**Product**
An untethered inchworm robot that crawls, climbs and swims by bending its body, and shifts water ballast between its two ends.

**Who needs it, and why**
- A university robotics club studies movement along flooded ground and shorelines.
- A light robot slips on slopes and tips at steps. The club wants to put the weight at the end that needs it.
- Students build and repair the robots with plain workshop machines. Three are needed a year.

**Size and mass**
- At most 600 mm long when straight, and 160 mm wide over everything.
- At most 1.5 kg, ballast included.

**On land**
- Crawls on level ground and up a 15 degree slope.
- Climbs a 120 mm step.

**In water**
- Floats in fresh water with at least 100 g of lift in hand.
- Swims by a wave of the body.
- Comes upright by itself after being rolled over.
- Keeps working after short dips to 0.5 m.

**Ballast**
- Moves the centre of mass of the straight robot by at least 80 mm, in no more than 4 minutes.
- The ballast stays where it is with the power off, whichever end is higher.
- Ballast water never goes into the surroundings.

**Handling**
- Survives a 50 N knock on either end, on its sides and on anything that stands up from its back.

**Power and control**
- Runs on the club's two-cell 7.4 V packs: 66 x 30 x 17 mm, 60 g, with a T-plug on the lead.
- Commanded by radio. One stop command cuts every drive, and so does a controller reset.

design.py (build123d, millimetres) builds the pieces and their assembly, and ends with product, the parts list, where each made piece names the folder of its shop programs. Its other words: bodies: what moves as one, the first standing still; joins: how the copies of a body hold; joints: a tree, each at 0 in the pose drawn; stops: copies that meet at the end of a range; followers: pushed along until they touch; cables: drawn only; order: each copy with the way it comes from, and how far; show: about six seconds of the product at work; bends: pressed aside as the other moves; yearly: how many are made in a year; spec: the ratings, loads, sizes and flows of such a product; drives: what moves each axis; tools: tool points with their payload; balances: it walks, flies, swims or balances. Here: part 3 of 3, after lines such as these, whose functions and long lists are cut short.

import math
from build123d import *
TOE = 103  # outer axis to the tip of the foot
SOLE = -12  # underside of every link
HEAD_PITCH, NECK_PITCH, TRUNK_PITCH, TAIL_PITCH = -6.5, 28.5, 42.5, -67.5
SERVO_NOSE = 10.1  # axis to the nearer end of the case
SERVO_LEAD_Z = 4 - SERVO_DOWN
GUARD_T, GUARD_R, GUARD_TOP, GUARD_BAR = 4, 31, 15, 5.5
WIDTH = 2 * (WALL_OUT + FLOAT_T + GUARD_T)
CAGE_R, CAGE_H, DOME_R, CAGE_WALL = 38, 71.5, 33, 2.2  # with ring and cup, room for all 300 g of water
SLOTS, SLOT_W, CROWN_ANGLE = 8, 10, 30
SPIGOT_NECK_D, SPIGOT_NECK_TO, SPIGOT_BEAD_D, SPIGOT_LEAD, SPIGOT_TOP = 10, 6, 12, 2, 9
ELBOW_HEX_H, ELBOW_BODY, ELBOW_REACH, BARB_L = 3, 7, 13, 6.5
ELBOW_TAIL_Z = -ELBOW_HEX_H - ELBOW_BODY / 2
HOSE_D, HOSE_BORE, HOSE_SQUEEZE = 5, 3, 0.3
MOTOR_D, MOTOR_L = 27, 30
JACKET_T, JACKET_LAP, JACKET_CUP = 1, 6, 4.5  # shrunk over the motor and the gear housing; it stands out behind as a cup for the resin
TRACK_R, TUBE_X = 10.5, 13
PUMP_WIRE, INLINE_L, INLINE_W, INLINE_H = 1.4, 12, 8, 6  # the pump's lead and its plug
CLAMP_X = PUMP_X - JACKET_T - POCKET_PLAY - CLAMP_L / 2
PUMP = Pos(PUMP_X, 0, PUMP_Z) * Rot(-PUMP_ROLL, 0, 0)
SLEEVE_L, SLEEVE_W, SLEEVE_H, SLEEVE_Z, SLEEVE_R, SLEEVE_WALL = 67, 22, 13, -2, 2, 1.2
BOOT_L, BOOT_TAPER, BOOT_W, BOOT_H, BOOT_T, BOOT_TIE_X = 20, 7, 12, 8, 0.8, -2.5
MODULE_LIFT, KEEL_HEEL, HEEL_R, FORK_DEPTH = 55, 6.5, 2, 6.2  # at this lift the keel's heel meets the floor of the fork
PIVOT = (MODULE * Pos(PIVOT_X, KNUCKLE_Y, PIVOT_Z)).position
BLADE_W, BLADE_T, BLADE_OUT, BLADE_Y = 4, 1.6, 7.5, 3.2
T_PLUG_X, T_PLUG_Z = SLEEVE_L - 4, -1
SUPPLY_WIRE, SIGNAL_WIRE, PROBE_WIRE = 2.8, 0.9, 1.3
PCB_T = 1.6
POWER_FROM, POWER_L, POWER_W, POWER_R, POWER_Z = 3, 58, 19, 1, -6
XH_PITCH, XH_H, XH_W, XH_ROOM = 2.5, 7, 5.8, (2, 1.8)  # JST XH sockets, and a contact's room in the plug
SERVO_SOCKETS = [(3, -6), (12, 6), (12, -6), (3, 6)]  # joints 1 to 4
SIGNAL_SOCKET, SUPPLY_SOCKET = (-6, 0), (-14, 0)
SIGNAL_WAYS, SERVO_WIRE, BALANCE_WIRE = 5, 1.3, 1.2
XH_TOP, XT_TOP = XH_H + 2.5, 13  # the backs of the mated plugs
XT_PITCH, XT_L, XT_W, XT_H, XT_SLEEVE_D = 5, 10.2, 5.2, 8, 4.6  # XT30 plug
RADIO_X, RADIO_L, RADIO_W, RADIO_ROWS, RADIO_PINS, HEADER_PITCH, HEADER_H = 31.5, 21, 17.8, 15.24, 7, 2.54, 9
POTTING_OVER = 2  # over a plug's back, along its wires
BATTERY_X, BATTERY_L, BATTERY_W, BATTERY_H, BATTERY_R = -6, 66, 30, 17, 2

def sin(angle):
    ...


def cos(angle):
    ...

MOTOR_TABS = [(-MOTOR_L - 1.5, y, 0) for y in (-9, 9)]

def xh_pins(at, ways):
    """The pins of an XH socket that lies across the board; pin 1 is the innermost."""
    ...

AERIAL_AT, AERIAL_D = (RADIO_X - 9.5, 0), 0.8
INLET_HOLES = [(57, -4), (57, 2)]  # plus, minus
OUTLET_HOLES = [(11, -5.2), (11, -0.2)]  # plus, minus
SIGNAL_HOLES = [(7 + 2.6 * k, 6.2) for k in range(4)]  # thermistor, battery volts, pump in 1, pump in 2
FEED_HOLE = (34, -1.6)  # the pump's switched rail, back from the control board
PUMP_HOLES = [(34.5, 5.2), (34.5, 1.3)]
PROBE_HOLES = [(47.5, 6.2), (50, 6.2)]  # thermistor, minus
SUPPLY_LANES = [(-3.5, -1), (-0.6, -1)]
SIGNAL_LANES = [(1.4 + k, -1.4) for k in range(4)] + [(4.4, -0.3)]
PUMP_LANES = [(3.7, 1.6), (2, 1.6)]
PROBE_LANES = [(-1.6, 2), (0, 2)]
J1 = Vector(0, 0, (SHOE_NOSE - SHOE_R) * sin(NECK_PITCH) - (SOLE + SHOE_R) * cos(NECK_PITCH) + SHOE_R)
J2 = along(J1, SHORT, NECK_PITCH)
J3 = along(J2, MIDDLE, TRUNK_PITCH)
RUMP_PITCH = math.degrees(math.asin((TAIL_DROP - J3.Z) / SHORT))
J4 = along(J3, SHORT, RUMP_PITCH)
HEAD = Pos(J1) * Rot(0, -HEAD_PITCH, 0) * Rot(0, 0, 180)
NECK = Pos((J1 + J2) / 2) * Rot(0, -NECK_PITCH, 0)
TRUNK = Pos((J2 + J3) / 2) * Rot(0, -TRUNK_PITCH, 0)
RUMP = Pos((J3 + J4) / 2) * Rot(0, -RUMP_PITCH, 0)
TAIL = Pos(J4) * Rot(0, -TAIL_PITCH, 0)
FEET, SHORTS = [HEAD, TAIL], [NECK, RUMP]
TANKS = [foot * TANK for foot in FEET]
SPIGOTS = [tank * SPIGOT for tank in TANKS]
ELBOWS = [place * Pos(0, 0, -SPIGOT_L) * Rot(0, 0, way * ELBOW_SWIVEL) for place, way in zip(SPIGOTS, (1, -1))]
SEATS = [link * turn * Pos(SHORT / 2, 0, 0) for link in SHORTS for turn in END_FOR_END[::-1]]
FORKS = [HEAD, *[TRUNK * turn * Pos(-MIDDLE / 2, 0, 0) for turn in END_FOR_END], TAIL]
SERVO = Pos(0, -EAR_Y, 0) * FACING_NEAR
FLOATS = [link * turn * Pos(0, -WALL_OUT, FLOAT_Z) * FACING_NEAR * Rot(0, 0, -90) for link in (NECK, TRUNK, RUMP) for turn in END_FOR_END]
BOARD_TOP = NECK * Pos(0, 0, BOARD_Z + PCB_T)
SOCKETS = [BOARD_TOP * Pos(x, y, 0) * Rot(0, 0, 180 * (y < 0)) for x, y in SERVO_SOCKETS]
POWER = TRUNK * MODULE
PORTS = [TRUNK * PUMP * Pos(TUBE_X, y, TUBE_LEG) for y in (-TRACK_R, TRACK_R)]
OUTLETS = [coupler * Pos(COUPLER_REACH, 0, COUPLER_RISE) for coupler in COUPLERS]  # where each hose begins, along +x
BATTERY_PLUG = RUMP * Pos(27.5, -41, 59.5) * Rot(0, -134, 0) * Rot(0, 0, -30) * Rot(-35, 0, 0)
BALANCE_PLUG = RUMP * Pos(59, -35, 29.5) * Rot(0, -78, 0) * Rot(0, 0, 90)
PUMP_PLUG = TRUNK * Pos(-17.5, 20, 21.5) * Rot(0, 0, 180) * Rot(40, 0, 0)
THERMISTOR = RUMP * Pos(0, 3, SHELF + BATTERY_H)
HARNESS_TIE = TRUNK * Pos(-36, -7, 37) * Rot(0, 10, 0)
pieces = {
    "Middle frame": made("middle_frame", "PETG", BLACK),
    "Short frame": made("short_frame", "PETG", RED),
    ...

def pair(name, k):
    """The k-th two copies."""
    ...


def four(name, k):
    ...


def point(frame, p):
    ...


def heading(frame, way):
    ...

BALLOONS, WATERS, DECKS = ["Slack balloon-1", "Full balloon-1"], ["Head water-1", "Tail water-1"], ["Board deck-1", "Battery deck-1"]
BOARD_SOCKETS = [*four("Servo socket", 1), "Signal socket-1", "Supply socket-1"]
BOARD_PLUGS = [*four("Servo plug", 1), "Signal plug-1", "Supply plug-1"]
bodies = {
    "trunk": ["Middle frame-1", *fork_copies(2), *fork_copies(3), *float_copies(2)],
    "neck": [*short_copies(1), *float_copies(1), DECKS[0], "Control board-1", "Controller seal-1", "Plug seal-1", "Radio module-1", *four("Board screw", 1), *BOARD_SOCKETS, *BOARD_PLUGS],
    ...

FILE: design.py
joins = [
    *[[f"Idler pin-{j}", f"Short frame-{(j + 1) // 2}", "press"] for j in range(1, 5)],
    *[[f"Idler bush-{j}", f"Cheek-{j}", "press"] for j in range(1, 5)],
    *[[f"Lead seal-{j}", f"Servo case-{j}", "glue"] for j in range(1, 5)],
    # the inserts are melted in
    *[[f"Cheek insert-{n}", f"Cheek-{(n + 1) // 2}", "press"] for n in range(1, 9)],
    *[[f"Ear insert-{n}", f"Short frame-{(n + 3) // 4}", "press"] for n in range(1, 9)],
    *[[f"Ring insert-{n}", f"Foot-{(n + 1) // 2}", "press"] for n in range(1, 5)],
    *[[f"Float plug-{n}", f"Float-{n}", "press"] for n in range(1, 7)],
    *[[f"Float strap-{n}", f"Float-{n}", "tie"] for n in range(1, 7)],
    *[[strap, frame, "tie"] for k, frame in enumerate(("Short frame-1", "Middle frame-1", "Short frame-2"), 1) for strap in pair("Float strap", k)],
    # the band is adhesive tape; balloon and pump tube are stretched over a bead or barb; the hose lies between tie and coupler
    *[join for k in (1, 2) for join in (
        [f"Sole pad-{k}", f"Foot-{k}", "glue"], [f"Collar band-{k}", f"Collar-{k}", "glue"], [f"Collar band-{k}", f"Tank ring-{k}", "glue"],
        [BALLOONS[k - 1], f"Spigot-{k}", "press"], [f"Neck binding-{k}", BALLOONS[k - 1], "tie"], [f"Hose coupler-{k}", "Pump tube-1", "press"],
        [f"Hose tie-{k}", f"Hose coupler-{k}", "tie"], [f"Hose tie-{k + 2}", "Pump tube-1", "tie"])],
    *[[part, "Control board-1", "solder"] for part in ("Radio module-1", *BOARD_SOCKETS)],
    *[[plug, socket, "press"] for plug, socket in zip(BOARD_PLUGS, BOARD_SOCKETS)],  # held by their contacts and latches
    *[["Plug seal-1", part, "glue"] for part in ("Controller seal-1", *BOARD_PLUGS)], ["Balance seal-1", "Balance plug-1", "glue"],
    *[[part, "Module sleeve-1", "glue"] for part in ("Power board-1", "Module seal-1", "Module boot-1", "Module potting-1")],
    ["Module seal-1", "Inlet plug-1", "glue"], ["Controller seal-1", "Control board-1", "glue"], *[["Balance cap-1", part, "press"] for part in ("Balance plug-1", "Balance seal-1")],
    *[[part, "Pump motor-1", "glue"] for part in ("Motor seal-1", "Motor jacket-1")], ["Motor jacket-1", "Pump head-1", "glue"],
    *[[half, "Motor jacket-1", "clamp"] for half in ("Pump clamp-1", "Middle frame-1")],
    ["Thermistor-1", "Battery-1", "glue"],  # stuck on with tape, which peels off to change the pack
    ["Boot tie-1", "Module boot-1", "tie"], ["Pivot pin-1", "Pump clamp-1", "press"],
    ["Battery belt-1", "Battery-1", "tie"], ["Battery belt-1", DECKS[1], "tie"],  # closed by hook and loop
]

# ---- joints; a bend is counted from the straight body, and is positive when the outer link rises; the limits lie just inside where the links meet
BENDS = {"head": NECK_PITCH - HEAD_PITCH, "neck": TRUNK_PITCH - NECK_PITCH, "rump": RUMP_PITCH - TRUNK_PITCH, "tail": TAIL_PITCH - RUMP_PITCH}
BEND_DOWN, BEND_UP = -75, {"head": 65, "neck": 55, "rump": 45, "tail": 52}
# the controller keeps two more limits
TAIL_RISE = 52  # degrees, the bends of rump and tail together: the tail's ring and collar stay clear of the mated T-plug, which they would meet at 65
# afloat it swims in an arch of -15 degrees at each joint, with a wave of 25 degrees that lags a quarter from joint to joint;
# the tanks hang low, the floats and the aerial stand high, and it rights itself from any heel
SWIM_DROP = 45  # mm, the least by which the two tanks' mean lies lower on the trunk than on the straight body; the metacentric height is then 5 mm or more
SAFE_ARCH = -20  # degrees at each joint, without radio; the straight body would stay upside down once it was over
joints = [
    *[{"name": link, "type": "hinge", "on": inner, "moves": link, "at": list(at), "axis": [0, way, 0], "range": [round(BEND_DOWN - BENDS[link], 1), round(BEND_UP[link] - BENDS[link], 1)]}
      for link, inner, at, way in (("neck", "trunk", J2, 1), ("head", "neck", J1, 1), ("rump", "trunk", J3, -1), ("tail", "rump", J4, -1))],
    {"name": "pump", "type": "hinge", "on": "trunk", "moves": "rollers", "at": point(TRUNK * PUMP, (TUBE_X, 0, 0)), "axis": heading(TRUNK, (1, 0, 0))},
    # the power module overhangs the third joint; it swings on a pin under its boot, and its skid rides up on the battery's belt when the body straightens
    {"name": "module boot", "type": "hinge", "on": "trunk", "moves": "module", "at": point(TRUNK, PIVOT), "axis": [0, -1, 0], "range": [0, MODULE_LIFT]},
]
STALL = 2.5  # N m; a third of it is the steady rating
drives = [
    *[{"joint": link, "by": [f"Servo case-{j}", f"Servo output-{j}"], "rated": round(STALL / 3, 2), "peak": STALL, "speed": 375, "brake": False} for j, link in enumerate(BENDS, 1)],
    {"joint": "pump", "by": ["Pump head-1", "Pump rotor-1"], "rated": 0.04, "peak": 0.15, "speed": 1800, "brake": False},
]


# ---- cables and hoses
FRAMES = {"head": HEAD, "neck": NECK, "trunk": TRUNK, "rump": RUMP, "tail": TAIL, "module": POWER}


def on(body, *points, frame=None):
    """Points of a cable that move with a body, in its coordinates or a frame's; (x, y, z, dx, dy, dz) also gives the direction there."""
    frame = frame or FRAMES[body]
    return [(body, Vector(point(frame, p[:3])), Vector(heading(frame, p[3:])) if p[3:] else None) for p in points]


def end(body, frame, p, way):
    return on(body, (*p, *way), frame=frame)


def tied(y, z):
    """Where a wire passes the harness tie, which only gathers the wires and travels with them."""
    return end("trunk", HARNESS_TIE, (0, y, z), (-1, 0, 0))


def slack(y):
    """Two bights between the trunk's floats, which pay out when neck and rump bend down."""
    start, r, low, high = CLAMP_X + 24, 6, 13.5, 34
    return on("trunk", (start, y, 29, -1, 0, 0), *[(start - k * r, y, z, -abs(cos(90 * k)), 0, -sin(90 * k)) for k, z in enumerate((24.5, low, 24.5, high, 24.5, low, 24.5), 1)])


def smoothed(way):
    """Gives each point without a direction that of the arc through its neighbours."""
    out = []
    for k, (body, here, direction) in enumerate(way):
        if direction is None:
            before, after = here - way[max(k - 1, 0)][1], way[min(k + 1, len(way) - 1)][1] - here
            direction = (before * after.length**2 + after * before.length**2 if 0 < k < len(way) - 1 else before + after).normalized()
        out.append((body, here, direction))
    return out


def cable(d, finish, way):
    return {"d": d, "finish": finish, "through": [[body, [round(v, 2) for v in here], [round(v, 3) for v in direction]] for body, here, direction in smoothed(way)]}


def servo_lead(j, way):
    """Three wires side by side, from servo j along way into its plug, where they fan out to the contacts."""
    row = Vector(0, math.copysign(1, SERVO_SOCKETS[j - 1][1]), 0)
    body = "neck" if j < 3 else "rump"
    start = end(body, SEATS[j - 1] * SERVO, (SERVO_NOSE - 1.4, 0, SERVO_LEAD_Z), (1, 0, 0)) + end(body, SEATS[j - 1] * SERVO, (SERVO_NOSE + 3, 0, SERVO_LEAD_Z), (1, 0, 0))
    finish = end("neck", SOCKETS[j - 1], (0, 0, XH_TOP + POTTING_OVER), (0, 0, -1)) + end("neck", SOCKETS[j - 1], (0, 0, XH_H - 1), (0, 0, -1))
    middle = smoothed(start + way + finish)
    twists = [90, 90, *[55] * (len(way) - 1), 25, 0, 0]
    pitches = [*[SERVO_WIRE] * (len(way) + 1), 1.8, XH_PITCH, XH_PITCH]
    return [cable(SERVO_WIRE, colour, [(body, here + (row * cos(twist) + direction.cross(row).normalized() * sin(twist)) * (k * pitch), direction) for (body, here, direction), twist, pitch in zip(middle, twists, pitches)])
            for k, colour in ((-1, "#4a2a1c plastic"), (0, "#b8402a plastic"), (1, "#d98a2e plastic"))]


def out_of_module(hole, lane):
    """From a hole of the power board along its lane through the boot."""
    return on("module", (*hole, POWER_Z + PCB_T, -1, 0, 0.6), (max(hole[0] - 14, 1), *lane, -1, 0, 0), (-BOOT_L, *lane, -1, 0, 0))


def supply_bight(pole):
    """The supply pair curls back under the boot and round over the pump's motor; this pays out when the neck bends down."""
    gap = pole * SUPPLY_WIRE / 2
    return on("trunk", (-7, -14 - gap, 48, -1, 0.05, -0.1), (-17 - gap, -10 - gap / 2, 40, -0.1, 0.5, -1), (-11 - gap / 2, 0, 31 + gap, 0.7, 0.7, -0.2), (-6.5, 10.5, 31 + gap, 0, 1, 0),
              (-15.5, 19.5, 31 + gap, -1, 0, 0), (-24.5, 10.5, 32 + gap, 0, -1, 0.15), (-24.8, 5, 33 + gap, -0.1, -1, 0.2))


def signal_bight(k):
    """The same for the k-th of the five thin wires, which arch over the supply pair."""
    gap = (k - 2) * SIGNAL_WIRE
    return on("trunk", (-4.5 + gap, -2, 43, 0, 1, -0.3), (1.5, 4.5 - gap, 41.8, 1, 0.2, 0), (9 + gap, 10.5, 42, 0, 1, 0.15), (2, 16.5 + gap, 44.5, -1, 0, 0.4), (-16, 7 + gap, 51.5), (-27.5, -1 + gap, 46.5))


def probe_bight(way):
    """The thermistor's pair leaves by the boot, close to the module's pivot, and turns there in a loop that pays out when the module is lifted or the rump bends down."""
    return on("trunk", (-6.5 + way, -5, 50, -0.1, 1, 0), (1, 4 - way, 48.5, 1, 0.4, -0.2), (19, 7 - way, 44), (30, 5.5 - way, 38), (35.5, 4 - way, 24, 0.2, 0, -1), (43, 4 - way, 17, 1, 0, 0),
              (58, 4.5 - way, 25, 1, 0, 0), (72, 5 - way, 18.5))


def hose(k, way):
    foot = ("head", "tail")[k]
    coupler = on("trunk", *[(x, 0, 0, 1, 0, 0) for x in (0, BARB_L)], frame=OUTLETS[k])
    elbow = on(foot, *[(x - ELBOW_REACH, 0, ELBOW_TAIL_Z, 1, 0, 0) for x in (0.5, BARB_L)], frame=ELBOWS[k])
    return cable(HOSE_D, "#d9d9d4 rubber", coupler + way + elbow)


WIRE_RED, WIRE_BLACK = "#a8382c rubber", "black rubber"
THREAD_D, THREAD = 0.3, "#cfc58a fabric"
CROWN_LOOP = [(0, 71.7), (12, 71), (20, 68.2), (22, 66.8), (21.3, 65.2), (19.5, 65.3), (12, 68.2)]  # (radius, z) over the crown and round the end of a slot
SIGNAL_COLOURS = ["black plastic", "white plastic", "#c9c060 plastic", "black plastic", "#5a2440 plastic"]
POLES = ((1, WIRE_RED), (-1, WIRE_BLACK))
BATTERY_END = BATTERY_X + BATTERY_L / 2
# Rails
#   7.4 V, 13 A peak: battery -> 1.5 mm2 pair -> T-plug (the main switch; it stands unplugged) -> 15 A fuse on the power board.
#   7.4 V, 13 A peak: fuse -> 1.5 mm2 pair -> XT30 on the control board -> MOSFET switch -> a resettable fuse and an XH socket, 3 A, for each servo.
#   7.4 V, 0.8 A: MOSFET switch -> 1.1 A resettable fuse -> fifth wire of the signal lead, 0.2 mm2 -> the pump's bridge on the power board.
#   3.3 V, 0.1 A: XT30 -> AMS1117 on the control board -> radio module.
# Loads and inputs
#   Servos 1 to 4 (motor, potentiometer and driver inside): a three-wire lead each; pulses from the radio module's D8, D6, D7 and D4.
#   Stop: the MOSFET switch is open unless D10 holds it shut, so a stop by radio, a reset, the bootloader or the watchdog cuts all four servos and the pump.
#   Pump, 0.8 A: MOSFET bridge on the power board (4 A) -> 0.25 mm2 pair; its inputs come from D3 and D5 over the signal wires, each held low by 4.7 k.
#   Battery volts (10 k over 3.3 k) and thermistor: dividers on the power board -> signal wires -> D2 and D1.
#   The firmware is no part of this design. It has to keep the ranges, TAIL_RISE and, afloat, SWIM_DROP, and to cut the drives under 6.6 V or over 60 C.
#   Without radio it stops the pump and holds SAFE_ARCH, in which it comes upright with the aerial 45 mm out of the water; it takes that arch before a cut too.
# Water: head balloon -> spigot -> elbow -> hose -> pump -> hose -> elbow -> spigot -> tail balloon; the rollers pinch the tube shut at rest.
#   The water is shifted for a kind of ground (to the head for a slope, to the tail to swim), not at each stride: 800 turns, under three minutes and 36 mAh for all of it.
cables = [
    # each hose passes its outer joint on the far side, beside the board or the battery and clear of the collar
    hose(0, on("trunk", (2, 12, 33.5), (-8, 20.5, 42.5), (-16, 32, 50), (-24.5, 50, 55), (-35.5, 66, 60))
         + on("neck", (38, 75.5, 66), (25.5, 73.5, 64.5), (16, 60, 60), (9, 43, 54.5), (3.5, 27, 50), (-5, 15, 46), (-17, 14, 35), (-27, 20, 28)) + on("head", (13.5, -22.4, 19.5))),
    hose(1, on("trunk", (44, 16, 30), (60, 15.5, 33.5)) + on("rump", (-29, 15, 46), (-10, 16, 51.5), (11, 17, 50), (31, 19, 38), (46, 22, 22)) + on("tail", (14, 22.5, 16))),
    *servo_lead(1, on("neck", (-59, -14.7, 5.5), (-54, -14.5, 13), (-35, -13, 21), (-17, -12, 35), (-3, -7.5, 37.5))),
    *servo_lead(2, on("neck", (59, 14.7, 5.5), (54, 14.7, 13), (46.5, 14.5, 23), (39, 13, 35), (27, 9, 38), (17, 6, 35.5))),
    *servo_lead(3, on("trunk", (46, -19.5, 22), (35, -20.4, 25.5)) + slack(-20.4) + on("trunk", (-25, -16, 33.5)) + tied(-3, 0.8)
                + on("neck", (39, -9, 39.5), (27, -8, 39), (17, -6, 36))),
    *servo_lead(4, on("rump", (59, 14.7, 5.5), (54, 14, 13), (42, 5, 15), (33, -14, 15.5), (18, -21.5, 17.5, -1, 0, 0), (-28, -21.5, 17.5, -1, 0, 0), (-40, -21, 17))
                + on("trunk", (62, -21.5, 18), (49, -23, 18), (41, -23.4, 20), (33, -23.4, 26)) + slack(-23.4) + on("trunk", (-25.5, -18, 30.5)) + tied(-1, -2.8)
                + on("neck", (39, -4.5, 37), (22, 2.5, 39.5), (9, 5, 38))),
    *[cable(SUPPLY_WIRE, colour, out_of_module(hole, lane) + supply_bight(pole) + tied(2.8, pole * SUPPLY_WIRE / 2)
            + on("neck", *[(x, y, z + pole * SUPPLY_WIRE / 2, *way) for x, y, z, *way in ((39, -6, 44), (22, -15, 45), (3, -21, 45.5, -1, 0, 0), (-10.5, -11.5, 45.5, -0.45, 1, 0))])
            + on("neck", *[(SUPPLY_SOCKET[0], pole * XT_PITCH / 2, XT_H + z, 0, 0, -1) for z in (9, 2)], frame=BOARD_TOP))
      for (pole, colour), hole, lane in zip(POLES, OUTLET_HOLES, SUPPLY_LANES)],
    *[cable(SIGNAL_WIRE, colour, out_of_module(hole, lane) + signal_bight(k) + tied(0.95 * (k - 2), 4.2)
            + on("neck", (39, k - 2, 46), (22, k + 6, 42.5), (6, 2 * k + 1, 41), (-3, pin[1] + 1, 37))
            + end("neck", BOARD_TOP, (*pin, XH_TOP + POTTING_OVER), (0, 0, -1)) + end("neck", BOARD_TOP, (*pin, XH_H - 1), (0, 0, -1)))
      for k, (hole, lane, pin, colour) in enumerate(zip([*SIGNAL_HOLES, FEED_HOLE], SIGNAL_LANES, xh_pins(SIGNAL_SOCKET, SIGNAL_WAYS), SIGNAL_COLOURS))],
    *[cable(PUMP_WIRE, colour, out_of_module(hole, lane) + on("trunk", (-8.5 + pole, -3, 45.5), (-7.5 + pole, 6.5, 37), (0.5, 9 - pole * 0.7, 29.5), (7 + pole, 15, 25.5, 0, 1, -0.5)) + end("trunk", PUMP_PLUG, (-INLINE_L, -pole, 0), (1, 0, 0)))
      for (pole, colour), hole, lane in zip(POLES, PUMP_HOLES, PUMP_LANES)],
    *[cable(PUMP_WIRE, colour, end("trunk", PUMP_PLUG, (INLINE_L / 2, -pole, 0), (1, 0, 0)) + on("trunk", *bend) + on("trunk", *[(x, tab[1], 0, 1, 0, 0) for x in (-MOTOR_L - JACKET_CUP, tab[0] - 1.5)], frame=TRUNK * PUMP))
      for (pole, colour), bend, tab in zip(POLES, ([(-29.5, 19, 16.5), (-31.5, 13, 9)], [(-29.5, 14, 20), (-31, 5, 13.5), (-30.5, -3, 12.5)]), MOTOR_TABS[::-1])],
    *[cable(1.6, "tin", on("module", (T_PLUG_X - 3, -pole * BLADE_Y, T_PLUG_Z), (*hole, POWER_Z + PCB_T))) for pole, hole in zip((1, -1), INLET_HOLES)],
    *[cable(PROBE_WIRE, WIRE_BLACK, out_of_module(hole, lane) + probe_bight(way)
            + on("rump", (-46, 4 - way, 29), (-37, 3 - way, 36.5), (-20, 3 - way, 37)) + end("rump", THERMISTOR, (-4, -way, 1.3), (1, 0, 0)))
      for hole, lane, way in zip(PROBE_HOLES, PROBE_LANES, (-0.7, 0.7))],
    # the radio's aerial is a springy wire that arches over the neck joint, 20 mm or more above the waterline all through the swimming wave
    cable(AERIAL_D, "#d8d6b0 plastic", end("neck", BOARD_TOP, (*AERIAL_AT, HEADER_H + 1.2), (0, 0, 1)) + on("neck", (*AERIAL_AT, 36, 0, 0, 1), (26.5, 0, 49), (38, 0, 57.5), (52, 0, 62))),
    # the battery's pair is long enough to reach the module's plug; the spare lies behind the float
    *[cable(SUPPLY_WIRE, colour, on("rump", (14 + 3 * pole, -BATTERY_W / 2, 23, -1, -0.8, 0), *[(x, -20 - 1.5 * pole, z, way, 0, 0) for x, z, way in ((0, 22.5, -1), (-10, 22.5, -1), (-10, 39.5, 1))],
                            (16, -20 - 1.5 * pole, 32.5), (31 - pole, -25 - pole, 31 + pole), (37 - 1.5 * pole, -34 - pole, 42))
            + end("rump", BATTERY_PLUG, (-7, -pole * BLADE_Y, 0), (1, 0, 0))) for pole, colour in POLES],
    *[cable(BALANCE_WIRE, colour, on("rump", (BATTERY_END - 4, -BATTERY_W / 2, 23 + 1.2 * k, 1, -0.6, 0), (34, -21, 24.5 + 1.2 * k), (40.5, -29, 30 + 1.2 * k))
            + end("rump", BALANCE_PLUG, (0, -k * XH_PITCH, XH_TOP + POTTING_OVER), (0, 0, -1)) + end("rump", BALANCE_PLUG, (0, -k * XH_PITCH, XH_H - 1), (0, 0, -1)))
      for k, colour in ((-1, WIRE_BLACK), (0, WIRE_BLACK), (1, WIRE_RED))],
    # a thread is knotted to the crown of each cage; the head's takes two turns through a slot and trails over the toe
    cable(THREAD_D, THREAD, end("head", TANKS[0], (0, 0, CAGE_H), (1, 0, 0.3)) + on("head", (125, 0, 56), (126, 0, 30), (127.5, 0, 6), (120.5, 0, -20.5))),
    *[cable(THREAD_D, THREAD, on("head", *[(r, y, z) for r, z in CROWN_LOOP], frame=TANKS[0] * Rot(0, 0, 2.5 * 360 / SLOTS))) for y in (-1, 1)],
    cable(THREAD_D, THREAD, on("tail", (0, 0, CAGE_H, -1, 0, 0.5), (-8, 0, CAGE_H + 1.5), (-17, 0, CAGE_H - 1), frame=TANKS[1])),
]

flows = [{"of": "water", "bar": 0.2, "bore": 1.8, "in": inlet, "out": outlet} for inlet, outlet in (
    *[(point(elbow, (1 - ELBOW_REACH, 0, ELBOW_TAIL_Z)), point(spigot, (0, 0, SPIGOT_TOP - 1))) for elbow, spigot in zip(ELBOWS, SPIGOTS)],
    [point(place, (BARB_L - 0.5, 0, 0)) for place in OUTLETS])]


# ---- order of assembly
X, Y, Z, BACK, NEAR, BELOW = (1, 0, 0), (0, 1, 0), (0, 0, 1), (-1, 0, 0), (0, -1, 0), (0, 0, -1)


def put(names, frame=None, way=Z, travel=40):
    step = {"put": [names] if isinstance(names, str) else names}
    return {**step, "from": heading(frame, way), "travel": travel} if frame else step


def laid(names, how):
    return {**put(names), "in_place": how}


def group(name, steps, frame, way, travel):
    return [{"group": name, "steps": steps}, put(f"@{name}", frame, way, travel)]


def short_steps(k):
    steps = [put(f"Short frame-{k}")]
    for j in (2 * k - 1, 2 * k):
        seat = SEATS[j - 1]
        steps += [put(f"Idler pin-{j}", seat, Y, 15), put(pair("Ear insert", j), seat, NEAR, 50), put([f"Servo case-{j}", f"Servo output-{j}"], seat, Z, 40), put(pair("Ear eyelet", j), seat, NEAR, 25),
                  put(pair("Ear screw", j), seat, NEAR, 50), put(f"Servo horn-{j}", seat, NEAR, 35), put(f"Hub screw-{j}", seat, NEAR, 35), laid(f"Lead seal-{j}", "poured")]
    return steps + [put(DECKS[k - 1], SHORTS[k - 1]), put(four("Deck screw", k), SHORTS[k - 1])]


def joint_steps(j):
    fork = FORKS[j - 1]
    cheek = [put(f"Cheek-{j}"), put(f"Idler bush-{j}", fork, NEAR, 20), put(pair("Cheek insert", j), fork, BELOW, 15)]
    return [put(pair("Horn screw", j), fork, NEAR, 35), *group(f"cheek {j}", cheek, fork, Y, 45), put(pair("Cheek screw", j), fork, BELOW, 20)]


def foot_steps(k):
    tank = TANKS[k - 1]
    ring = [put(f"Tank ring-{k}"), put(f"Spigot-{k}", tank), put(f"Spigot nut-{k}", tank, BELOW), *group(f"elbow {k}", [put(f"Hose elbow-{k}"), put(f"Elbow seal-{k}", tank, Z, 10)], tank, BELOW, 15),
            put(f"Collar-{k}", tank, BELOW), laid(f"Collar band-{k}", "wound")]
    return [put(f"Foot-{k}"), put(pair("Ring insert", k), tank), put(f"Sole pad-{k}", FEET[k - 1], BELOW, 10), *group(f"ring {k}", ring, tank, Z, 60), put(pair("Ring screw", k), tank),
            put(BALLOONS[k - 1], tank), laid(f"Neck binding-{k}", "wound"), put(f"Cage-{k}", tank, Z, 80), put(pair("Cage nut", k), tank, BELOW, 8), put(pair("Cage screw", k), tank, Z, 70)]


controller_steps = [put("Control board-1"), put(["Radio module-1", *BOARD_SOCKETS], NECK, Z, 20), laid("Controller seal-1", "poured")]
# the plug's two links and all the leads are soldered to the power board on the bench; plug and board then slide into the sleeve as one
module_steps = [put("Module sleeve-1"), put(["Power board-1", "Inlet plug-1", *pair("Plug blade", 1)], POWER, BACK, 100), laid("Module seal-1", "poured"),
                put("Module boot-1", POWER, BACK, 25), laid("Boot tie-1", "tied"), laid("Module potting-1", "poured")]
pump_steps = [put(["Pump motor-1", "Pump head-1", "Pump rotor-1", "Shaft seal-1", "Pump tube-1"]), put("Motor jacket-1", TRUNK, BACK, 45), laid("Motor seal-1", "poured"),
              put(pair("Hose coupler", 1), PORTS[0], Z, 15), laid(pair("Hose tie", 2), "tied")]
order = [
    put("Middle frame-1"), *group("pump", pump_steps, TRUNK, Z, 40), put("Pump clamp-1", TRUNK), put(pair("Clamp screw", 1), TRUNK),
    *group("neck", short_steps(1), FORKS[1], BACK, 50), *joint_steps(2),
    *group("rump", short_steps(2), FORKS[2], BACK, 50), *joint_steps(3),
    *group("head", foot_steps(1), HEAD, X, 50), *joint_steps(1),
    *group("tail", foot_steps(2), TAIL, X, 50), *joint_steps(4),
    *group("controller", controller_steps, NECK, Z, 40), put(four("Board screw", 1), NECK),
    put("Battery-1", RUMP), laid("Battery belt-1", "wound"), put(["Battery plug-1", "Balance plug-1"], RUMP), laid("Balance seal-1", "poured"), put("Balance cap-1", BALANCE_PLUG, BELOW, 12),
    *group("module", module_steps, POWER, Z, 40), put("Pivot pin-1", TRUNK, NEAR, 30), put("Thermistor-1", RUMP), put("Pump connector-1", TRUNK),
    put(BOARD_PLUGS, NECK, Z, 20), laid("Plug seal-1", "poured"), laid("Harness tie-1", "tied"), *[laid(water, "poured") for water in WATERS], laid(pair("Hose tie", 1), "tied"),
    *[step for n, place in enumerate(FLOATS, 1) for step in (*group(f"float {n}", [put(f"Float-{n}"), put(f"Float plug-{n}", place, Z, 25)], place, BACK, 50), laid(f"Float strap-{n}", "wound"))],
]


def pose(pump_turns, seconds, bends):
    bends = dict(zip(BENDS, bends))
    assert bends["rump"] + bends["tail"] <= TAIL_RISE
    return {"move": {**{link: round(bends[link] - rest, 1) for link, rest in BENDS.items()}, "pump": 360 * pump_turns}, "seconds": seconds}


# the foot that holds lies on its pad, and the foot that slides is tipped on to its smooth toe: a stride gains 40 mm with the water in the head, and 70 with it in the tail
STRIDE = [  # bends of head, neck, rump and tail
    (-11, 36, -73, -30),  # the head's pad holds, and the tail is drawn up on its toe
    (-46, 53, -73, 22),  # the head tips on to its toe, and the tail's pad is set down
    (-46, 53, -55, 13),  # the tail's pad holds while the body stretches and pushes the toe ahead
    (0, 32, -28, -9),  # the neck's shoe takes the weight while the head's sole is laid flat
]
show = [
    *[pose(0, 0.5, bends) for bends in STRIDE + STRIDE[:1]],
    pose(5, 1.1, (45, 50, -15, 5)),  # water to the tail; head and neck rise
    pose(5, 0.9, (-30, 50, -25, 10)),  # the head reaches on to the step
    pose(0, 1.1, (15, 25, -72, 0)),  # the water comes forward, and the tail is drawn up
    pose(0, 0.6, BENDS.values()),
]

# a stalled servo pushing on a toe, a knock of five times the weight on a cage and on the power module's nose, and a hand that grips the guards
KNOCK = 50
loads = [
    {"on": "Foot-2", "newtons": round(1000 * STALL / TOE), "way": heading(TAIL, Z), "at": point(TAIL, (TOE - 2, 0, SOLE))},
    {"on": "Cage-2", "newtons": KNOCK, "way": heading(TANKS[1], BACK), "at": point(TANKS[1], (CAGE_R, 0, CAGE_H - DOME_R))},
    {"on": "Module sleeve-1", "newtons": KNOCK, "way": list(Y), "at": point(POWER, (SLEEVE_L - 1, -SLEEVE_W / 2, T_PLUG_Z))},
    {"on": "Short frame-1", "newtons": KNOCK, "way": list(Y), "at": point(NECK, (0, -WIDTH / 2, GUARD_TOP - GUARD_BAR / 2))},
]

product = {
    "name": "Amphibious inchworm robot with water ballast",
    "yearly": 3,
    "pieces": pieces,
    "bodies": bodies,
    "joins": joins,
    "joints": joints,
    "drives": drives,
    "stops": [{"joint": "module boot", "at": at, "between": ["Module sleeve-1", stop]} for at, stop in ((0, "Middle frame-1"), (MODULE_LIFT, "Pump clamp-1"))],
    "followers": [{"joint": "module boot", "between": ["Module sleeve-1", "Battery belt-1"], "toward": -1}],
    "bends": [["Pump tube-1", "Pump rotor-1"]],
    "tools": [{"on": f"Cage-{k}", "at": point(TANKS[k - 1], (0, 0, CAGE_H - DOME_R)), "payload_kg": load} for k, load in ((1, 0.282), (2, 0.018))],
    "balances": True,
    "cables": cables,
    "order": order,
    "show": show,
    "spec": {"grams": 1070, "volts": 7.4, "flows": flows, "loads": loads},
}
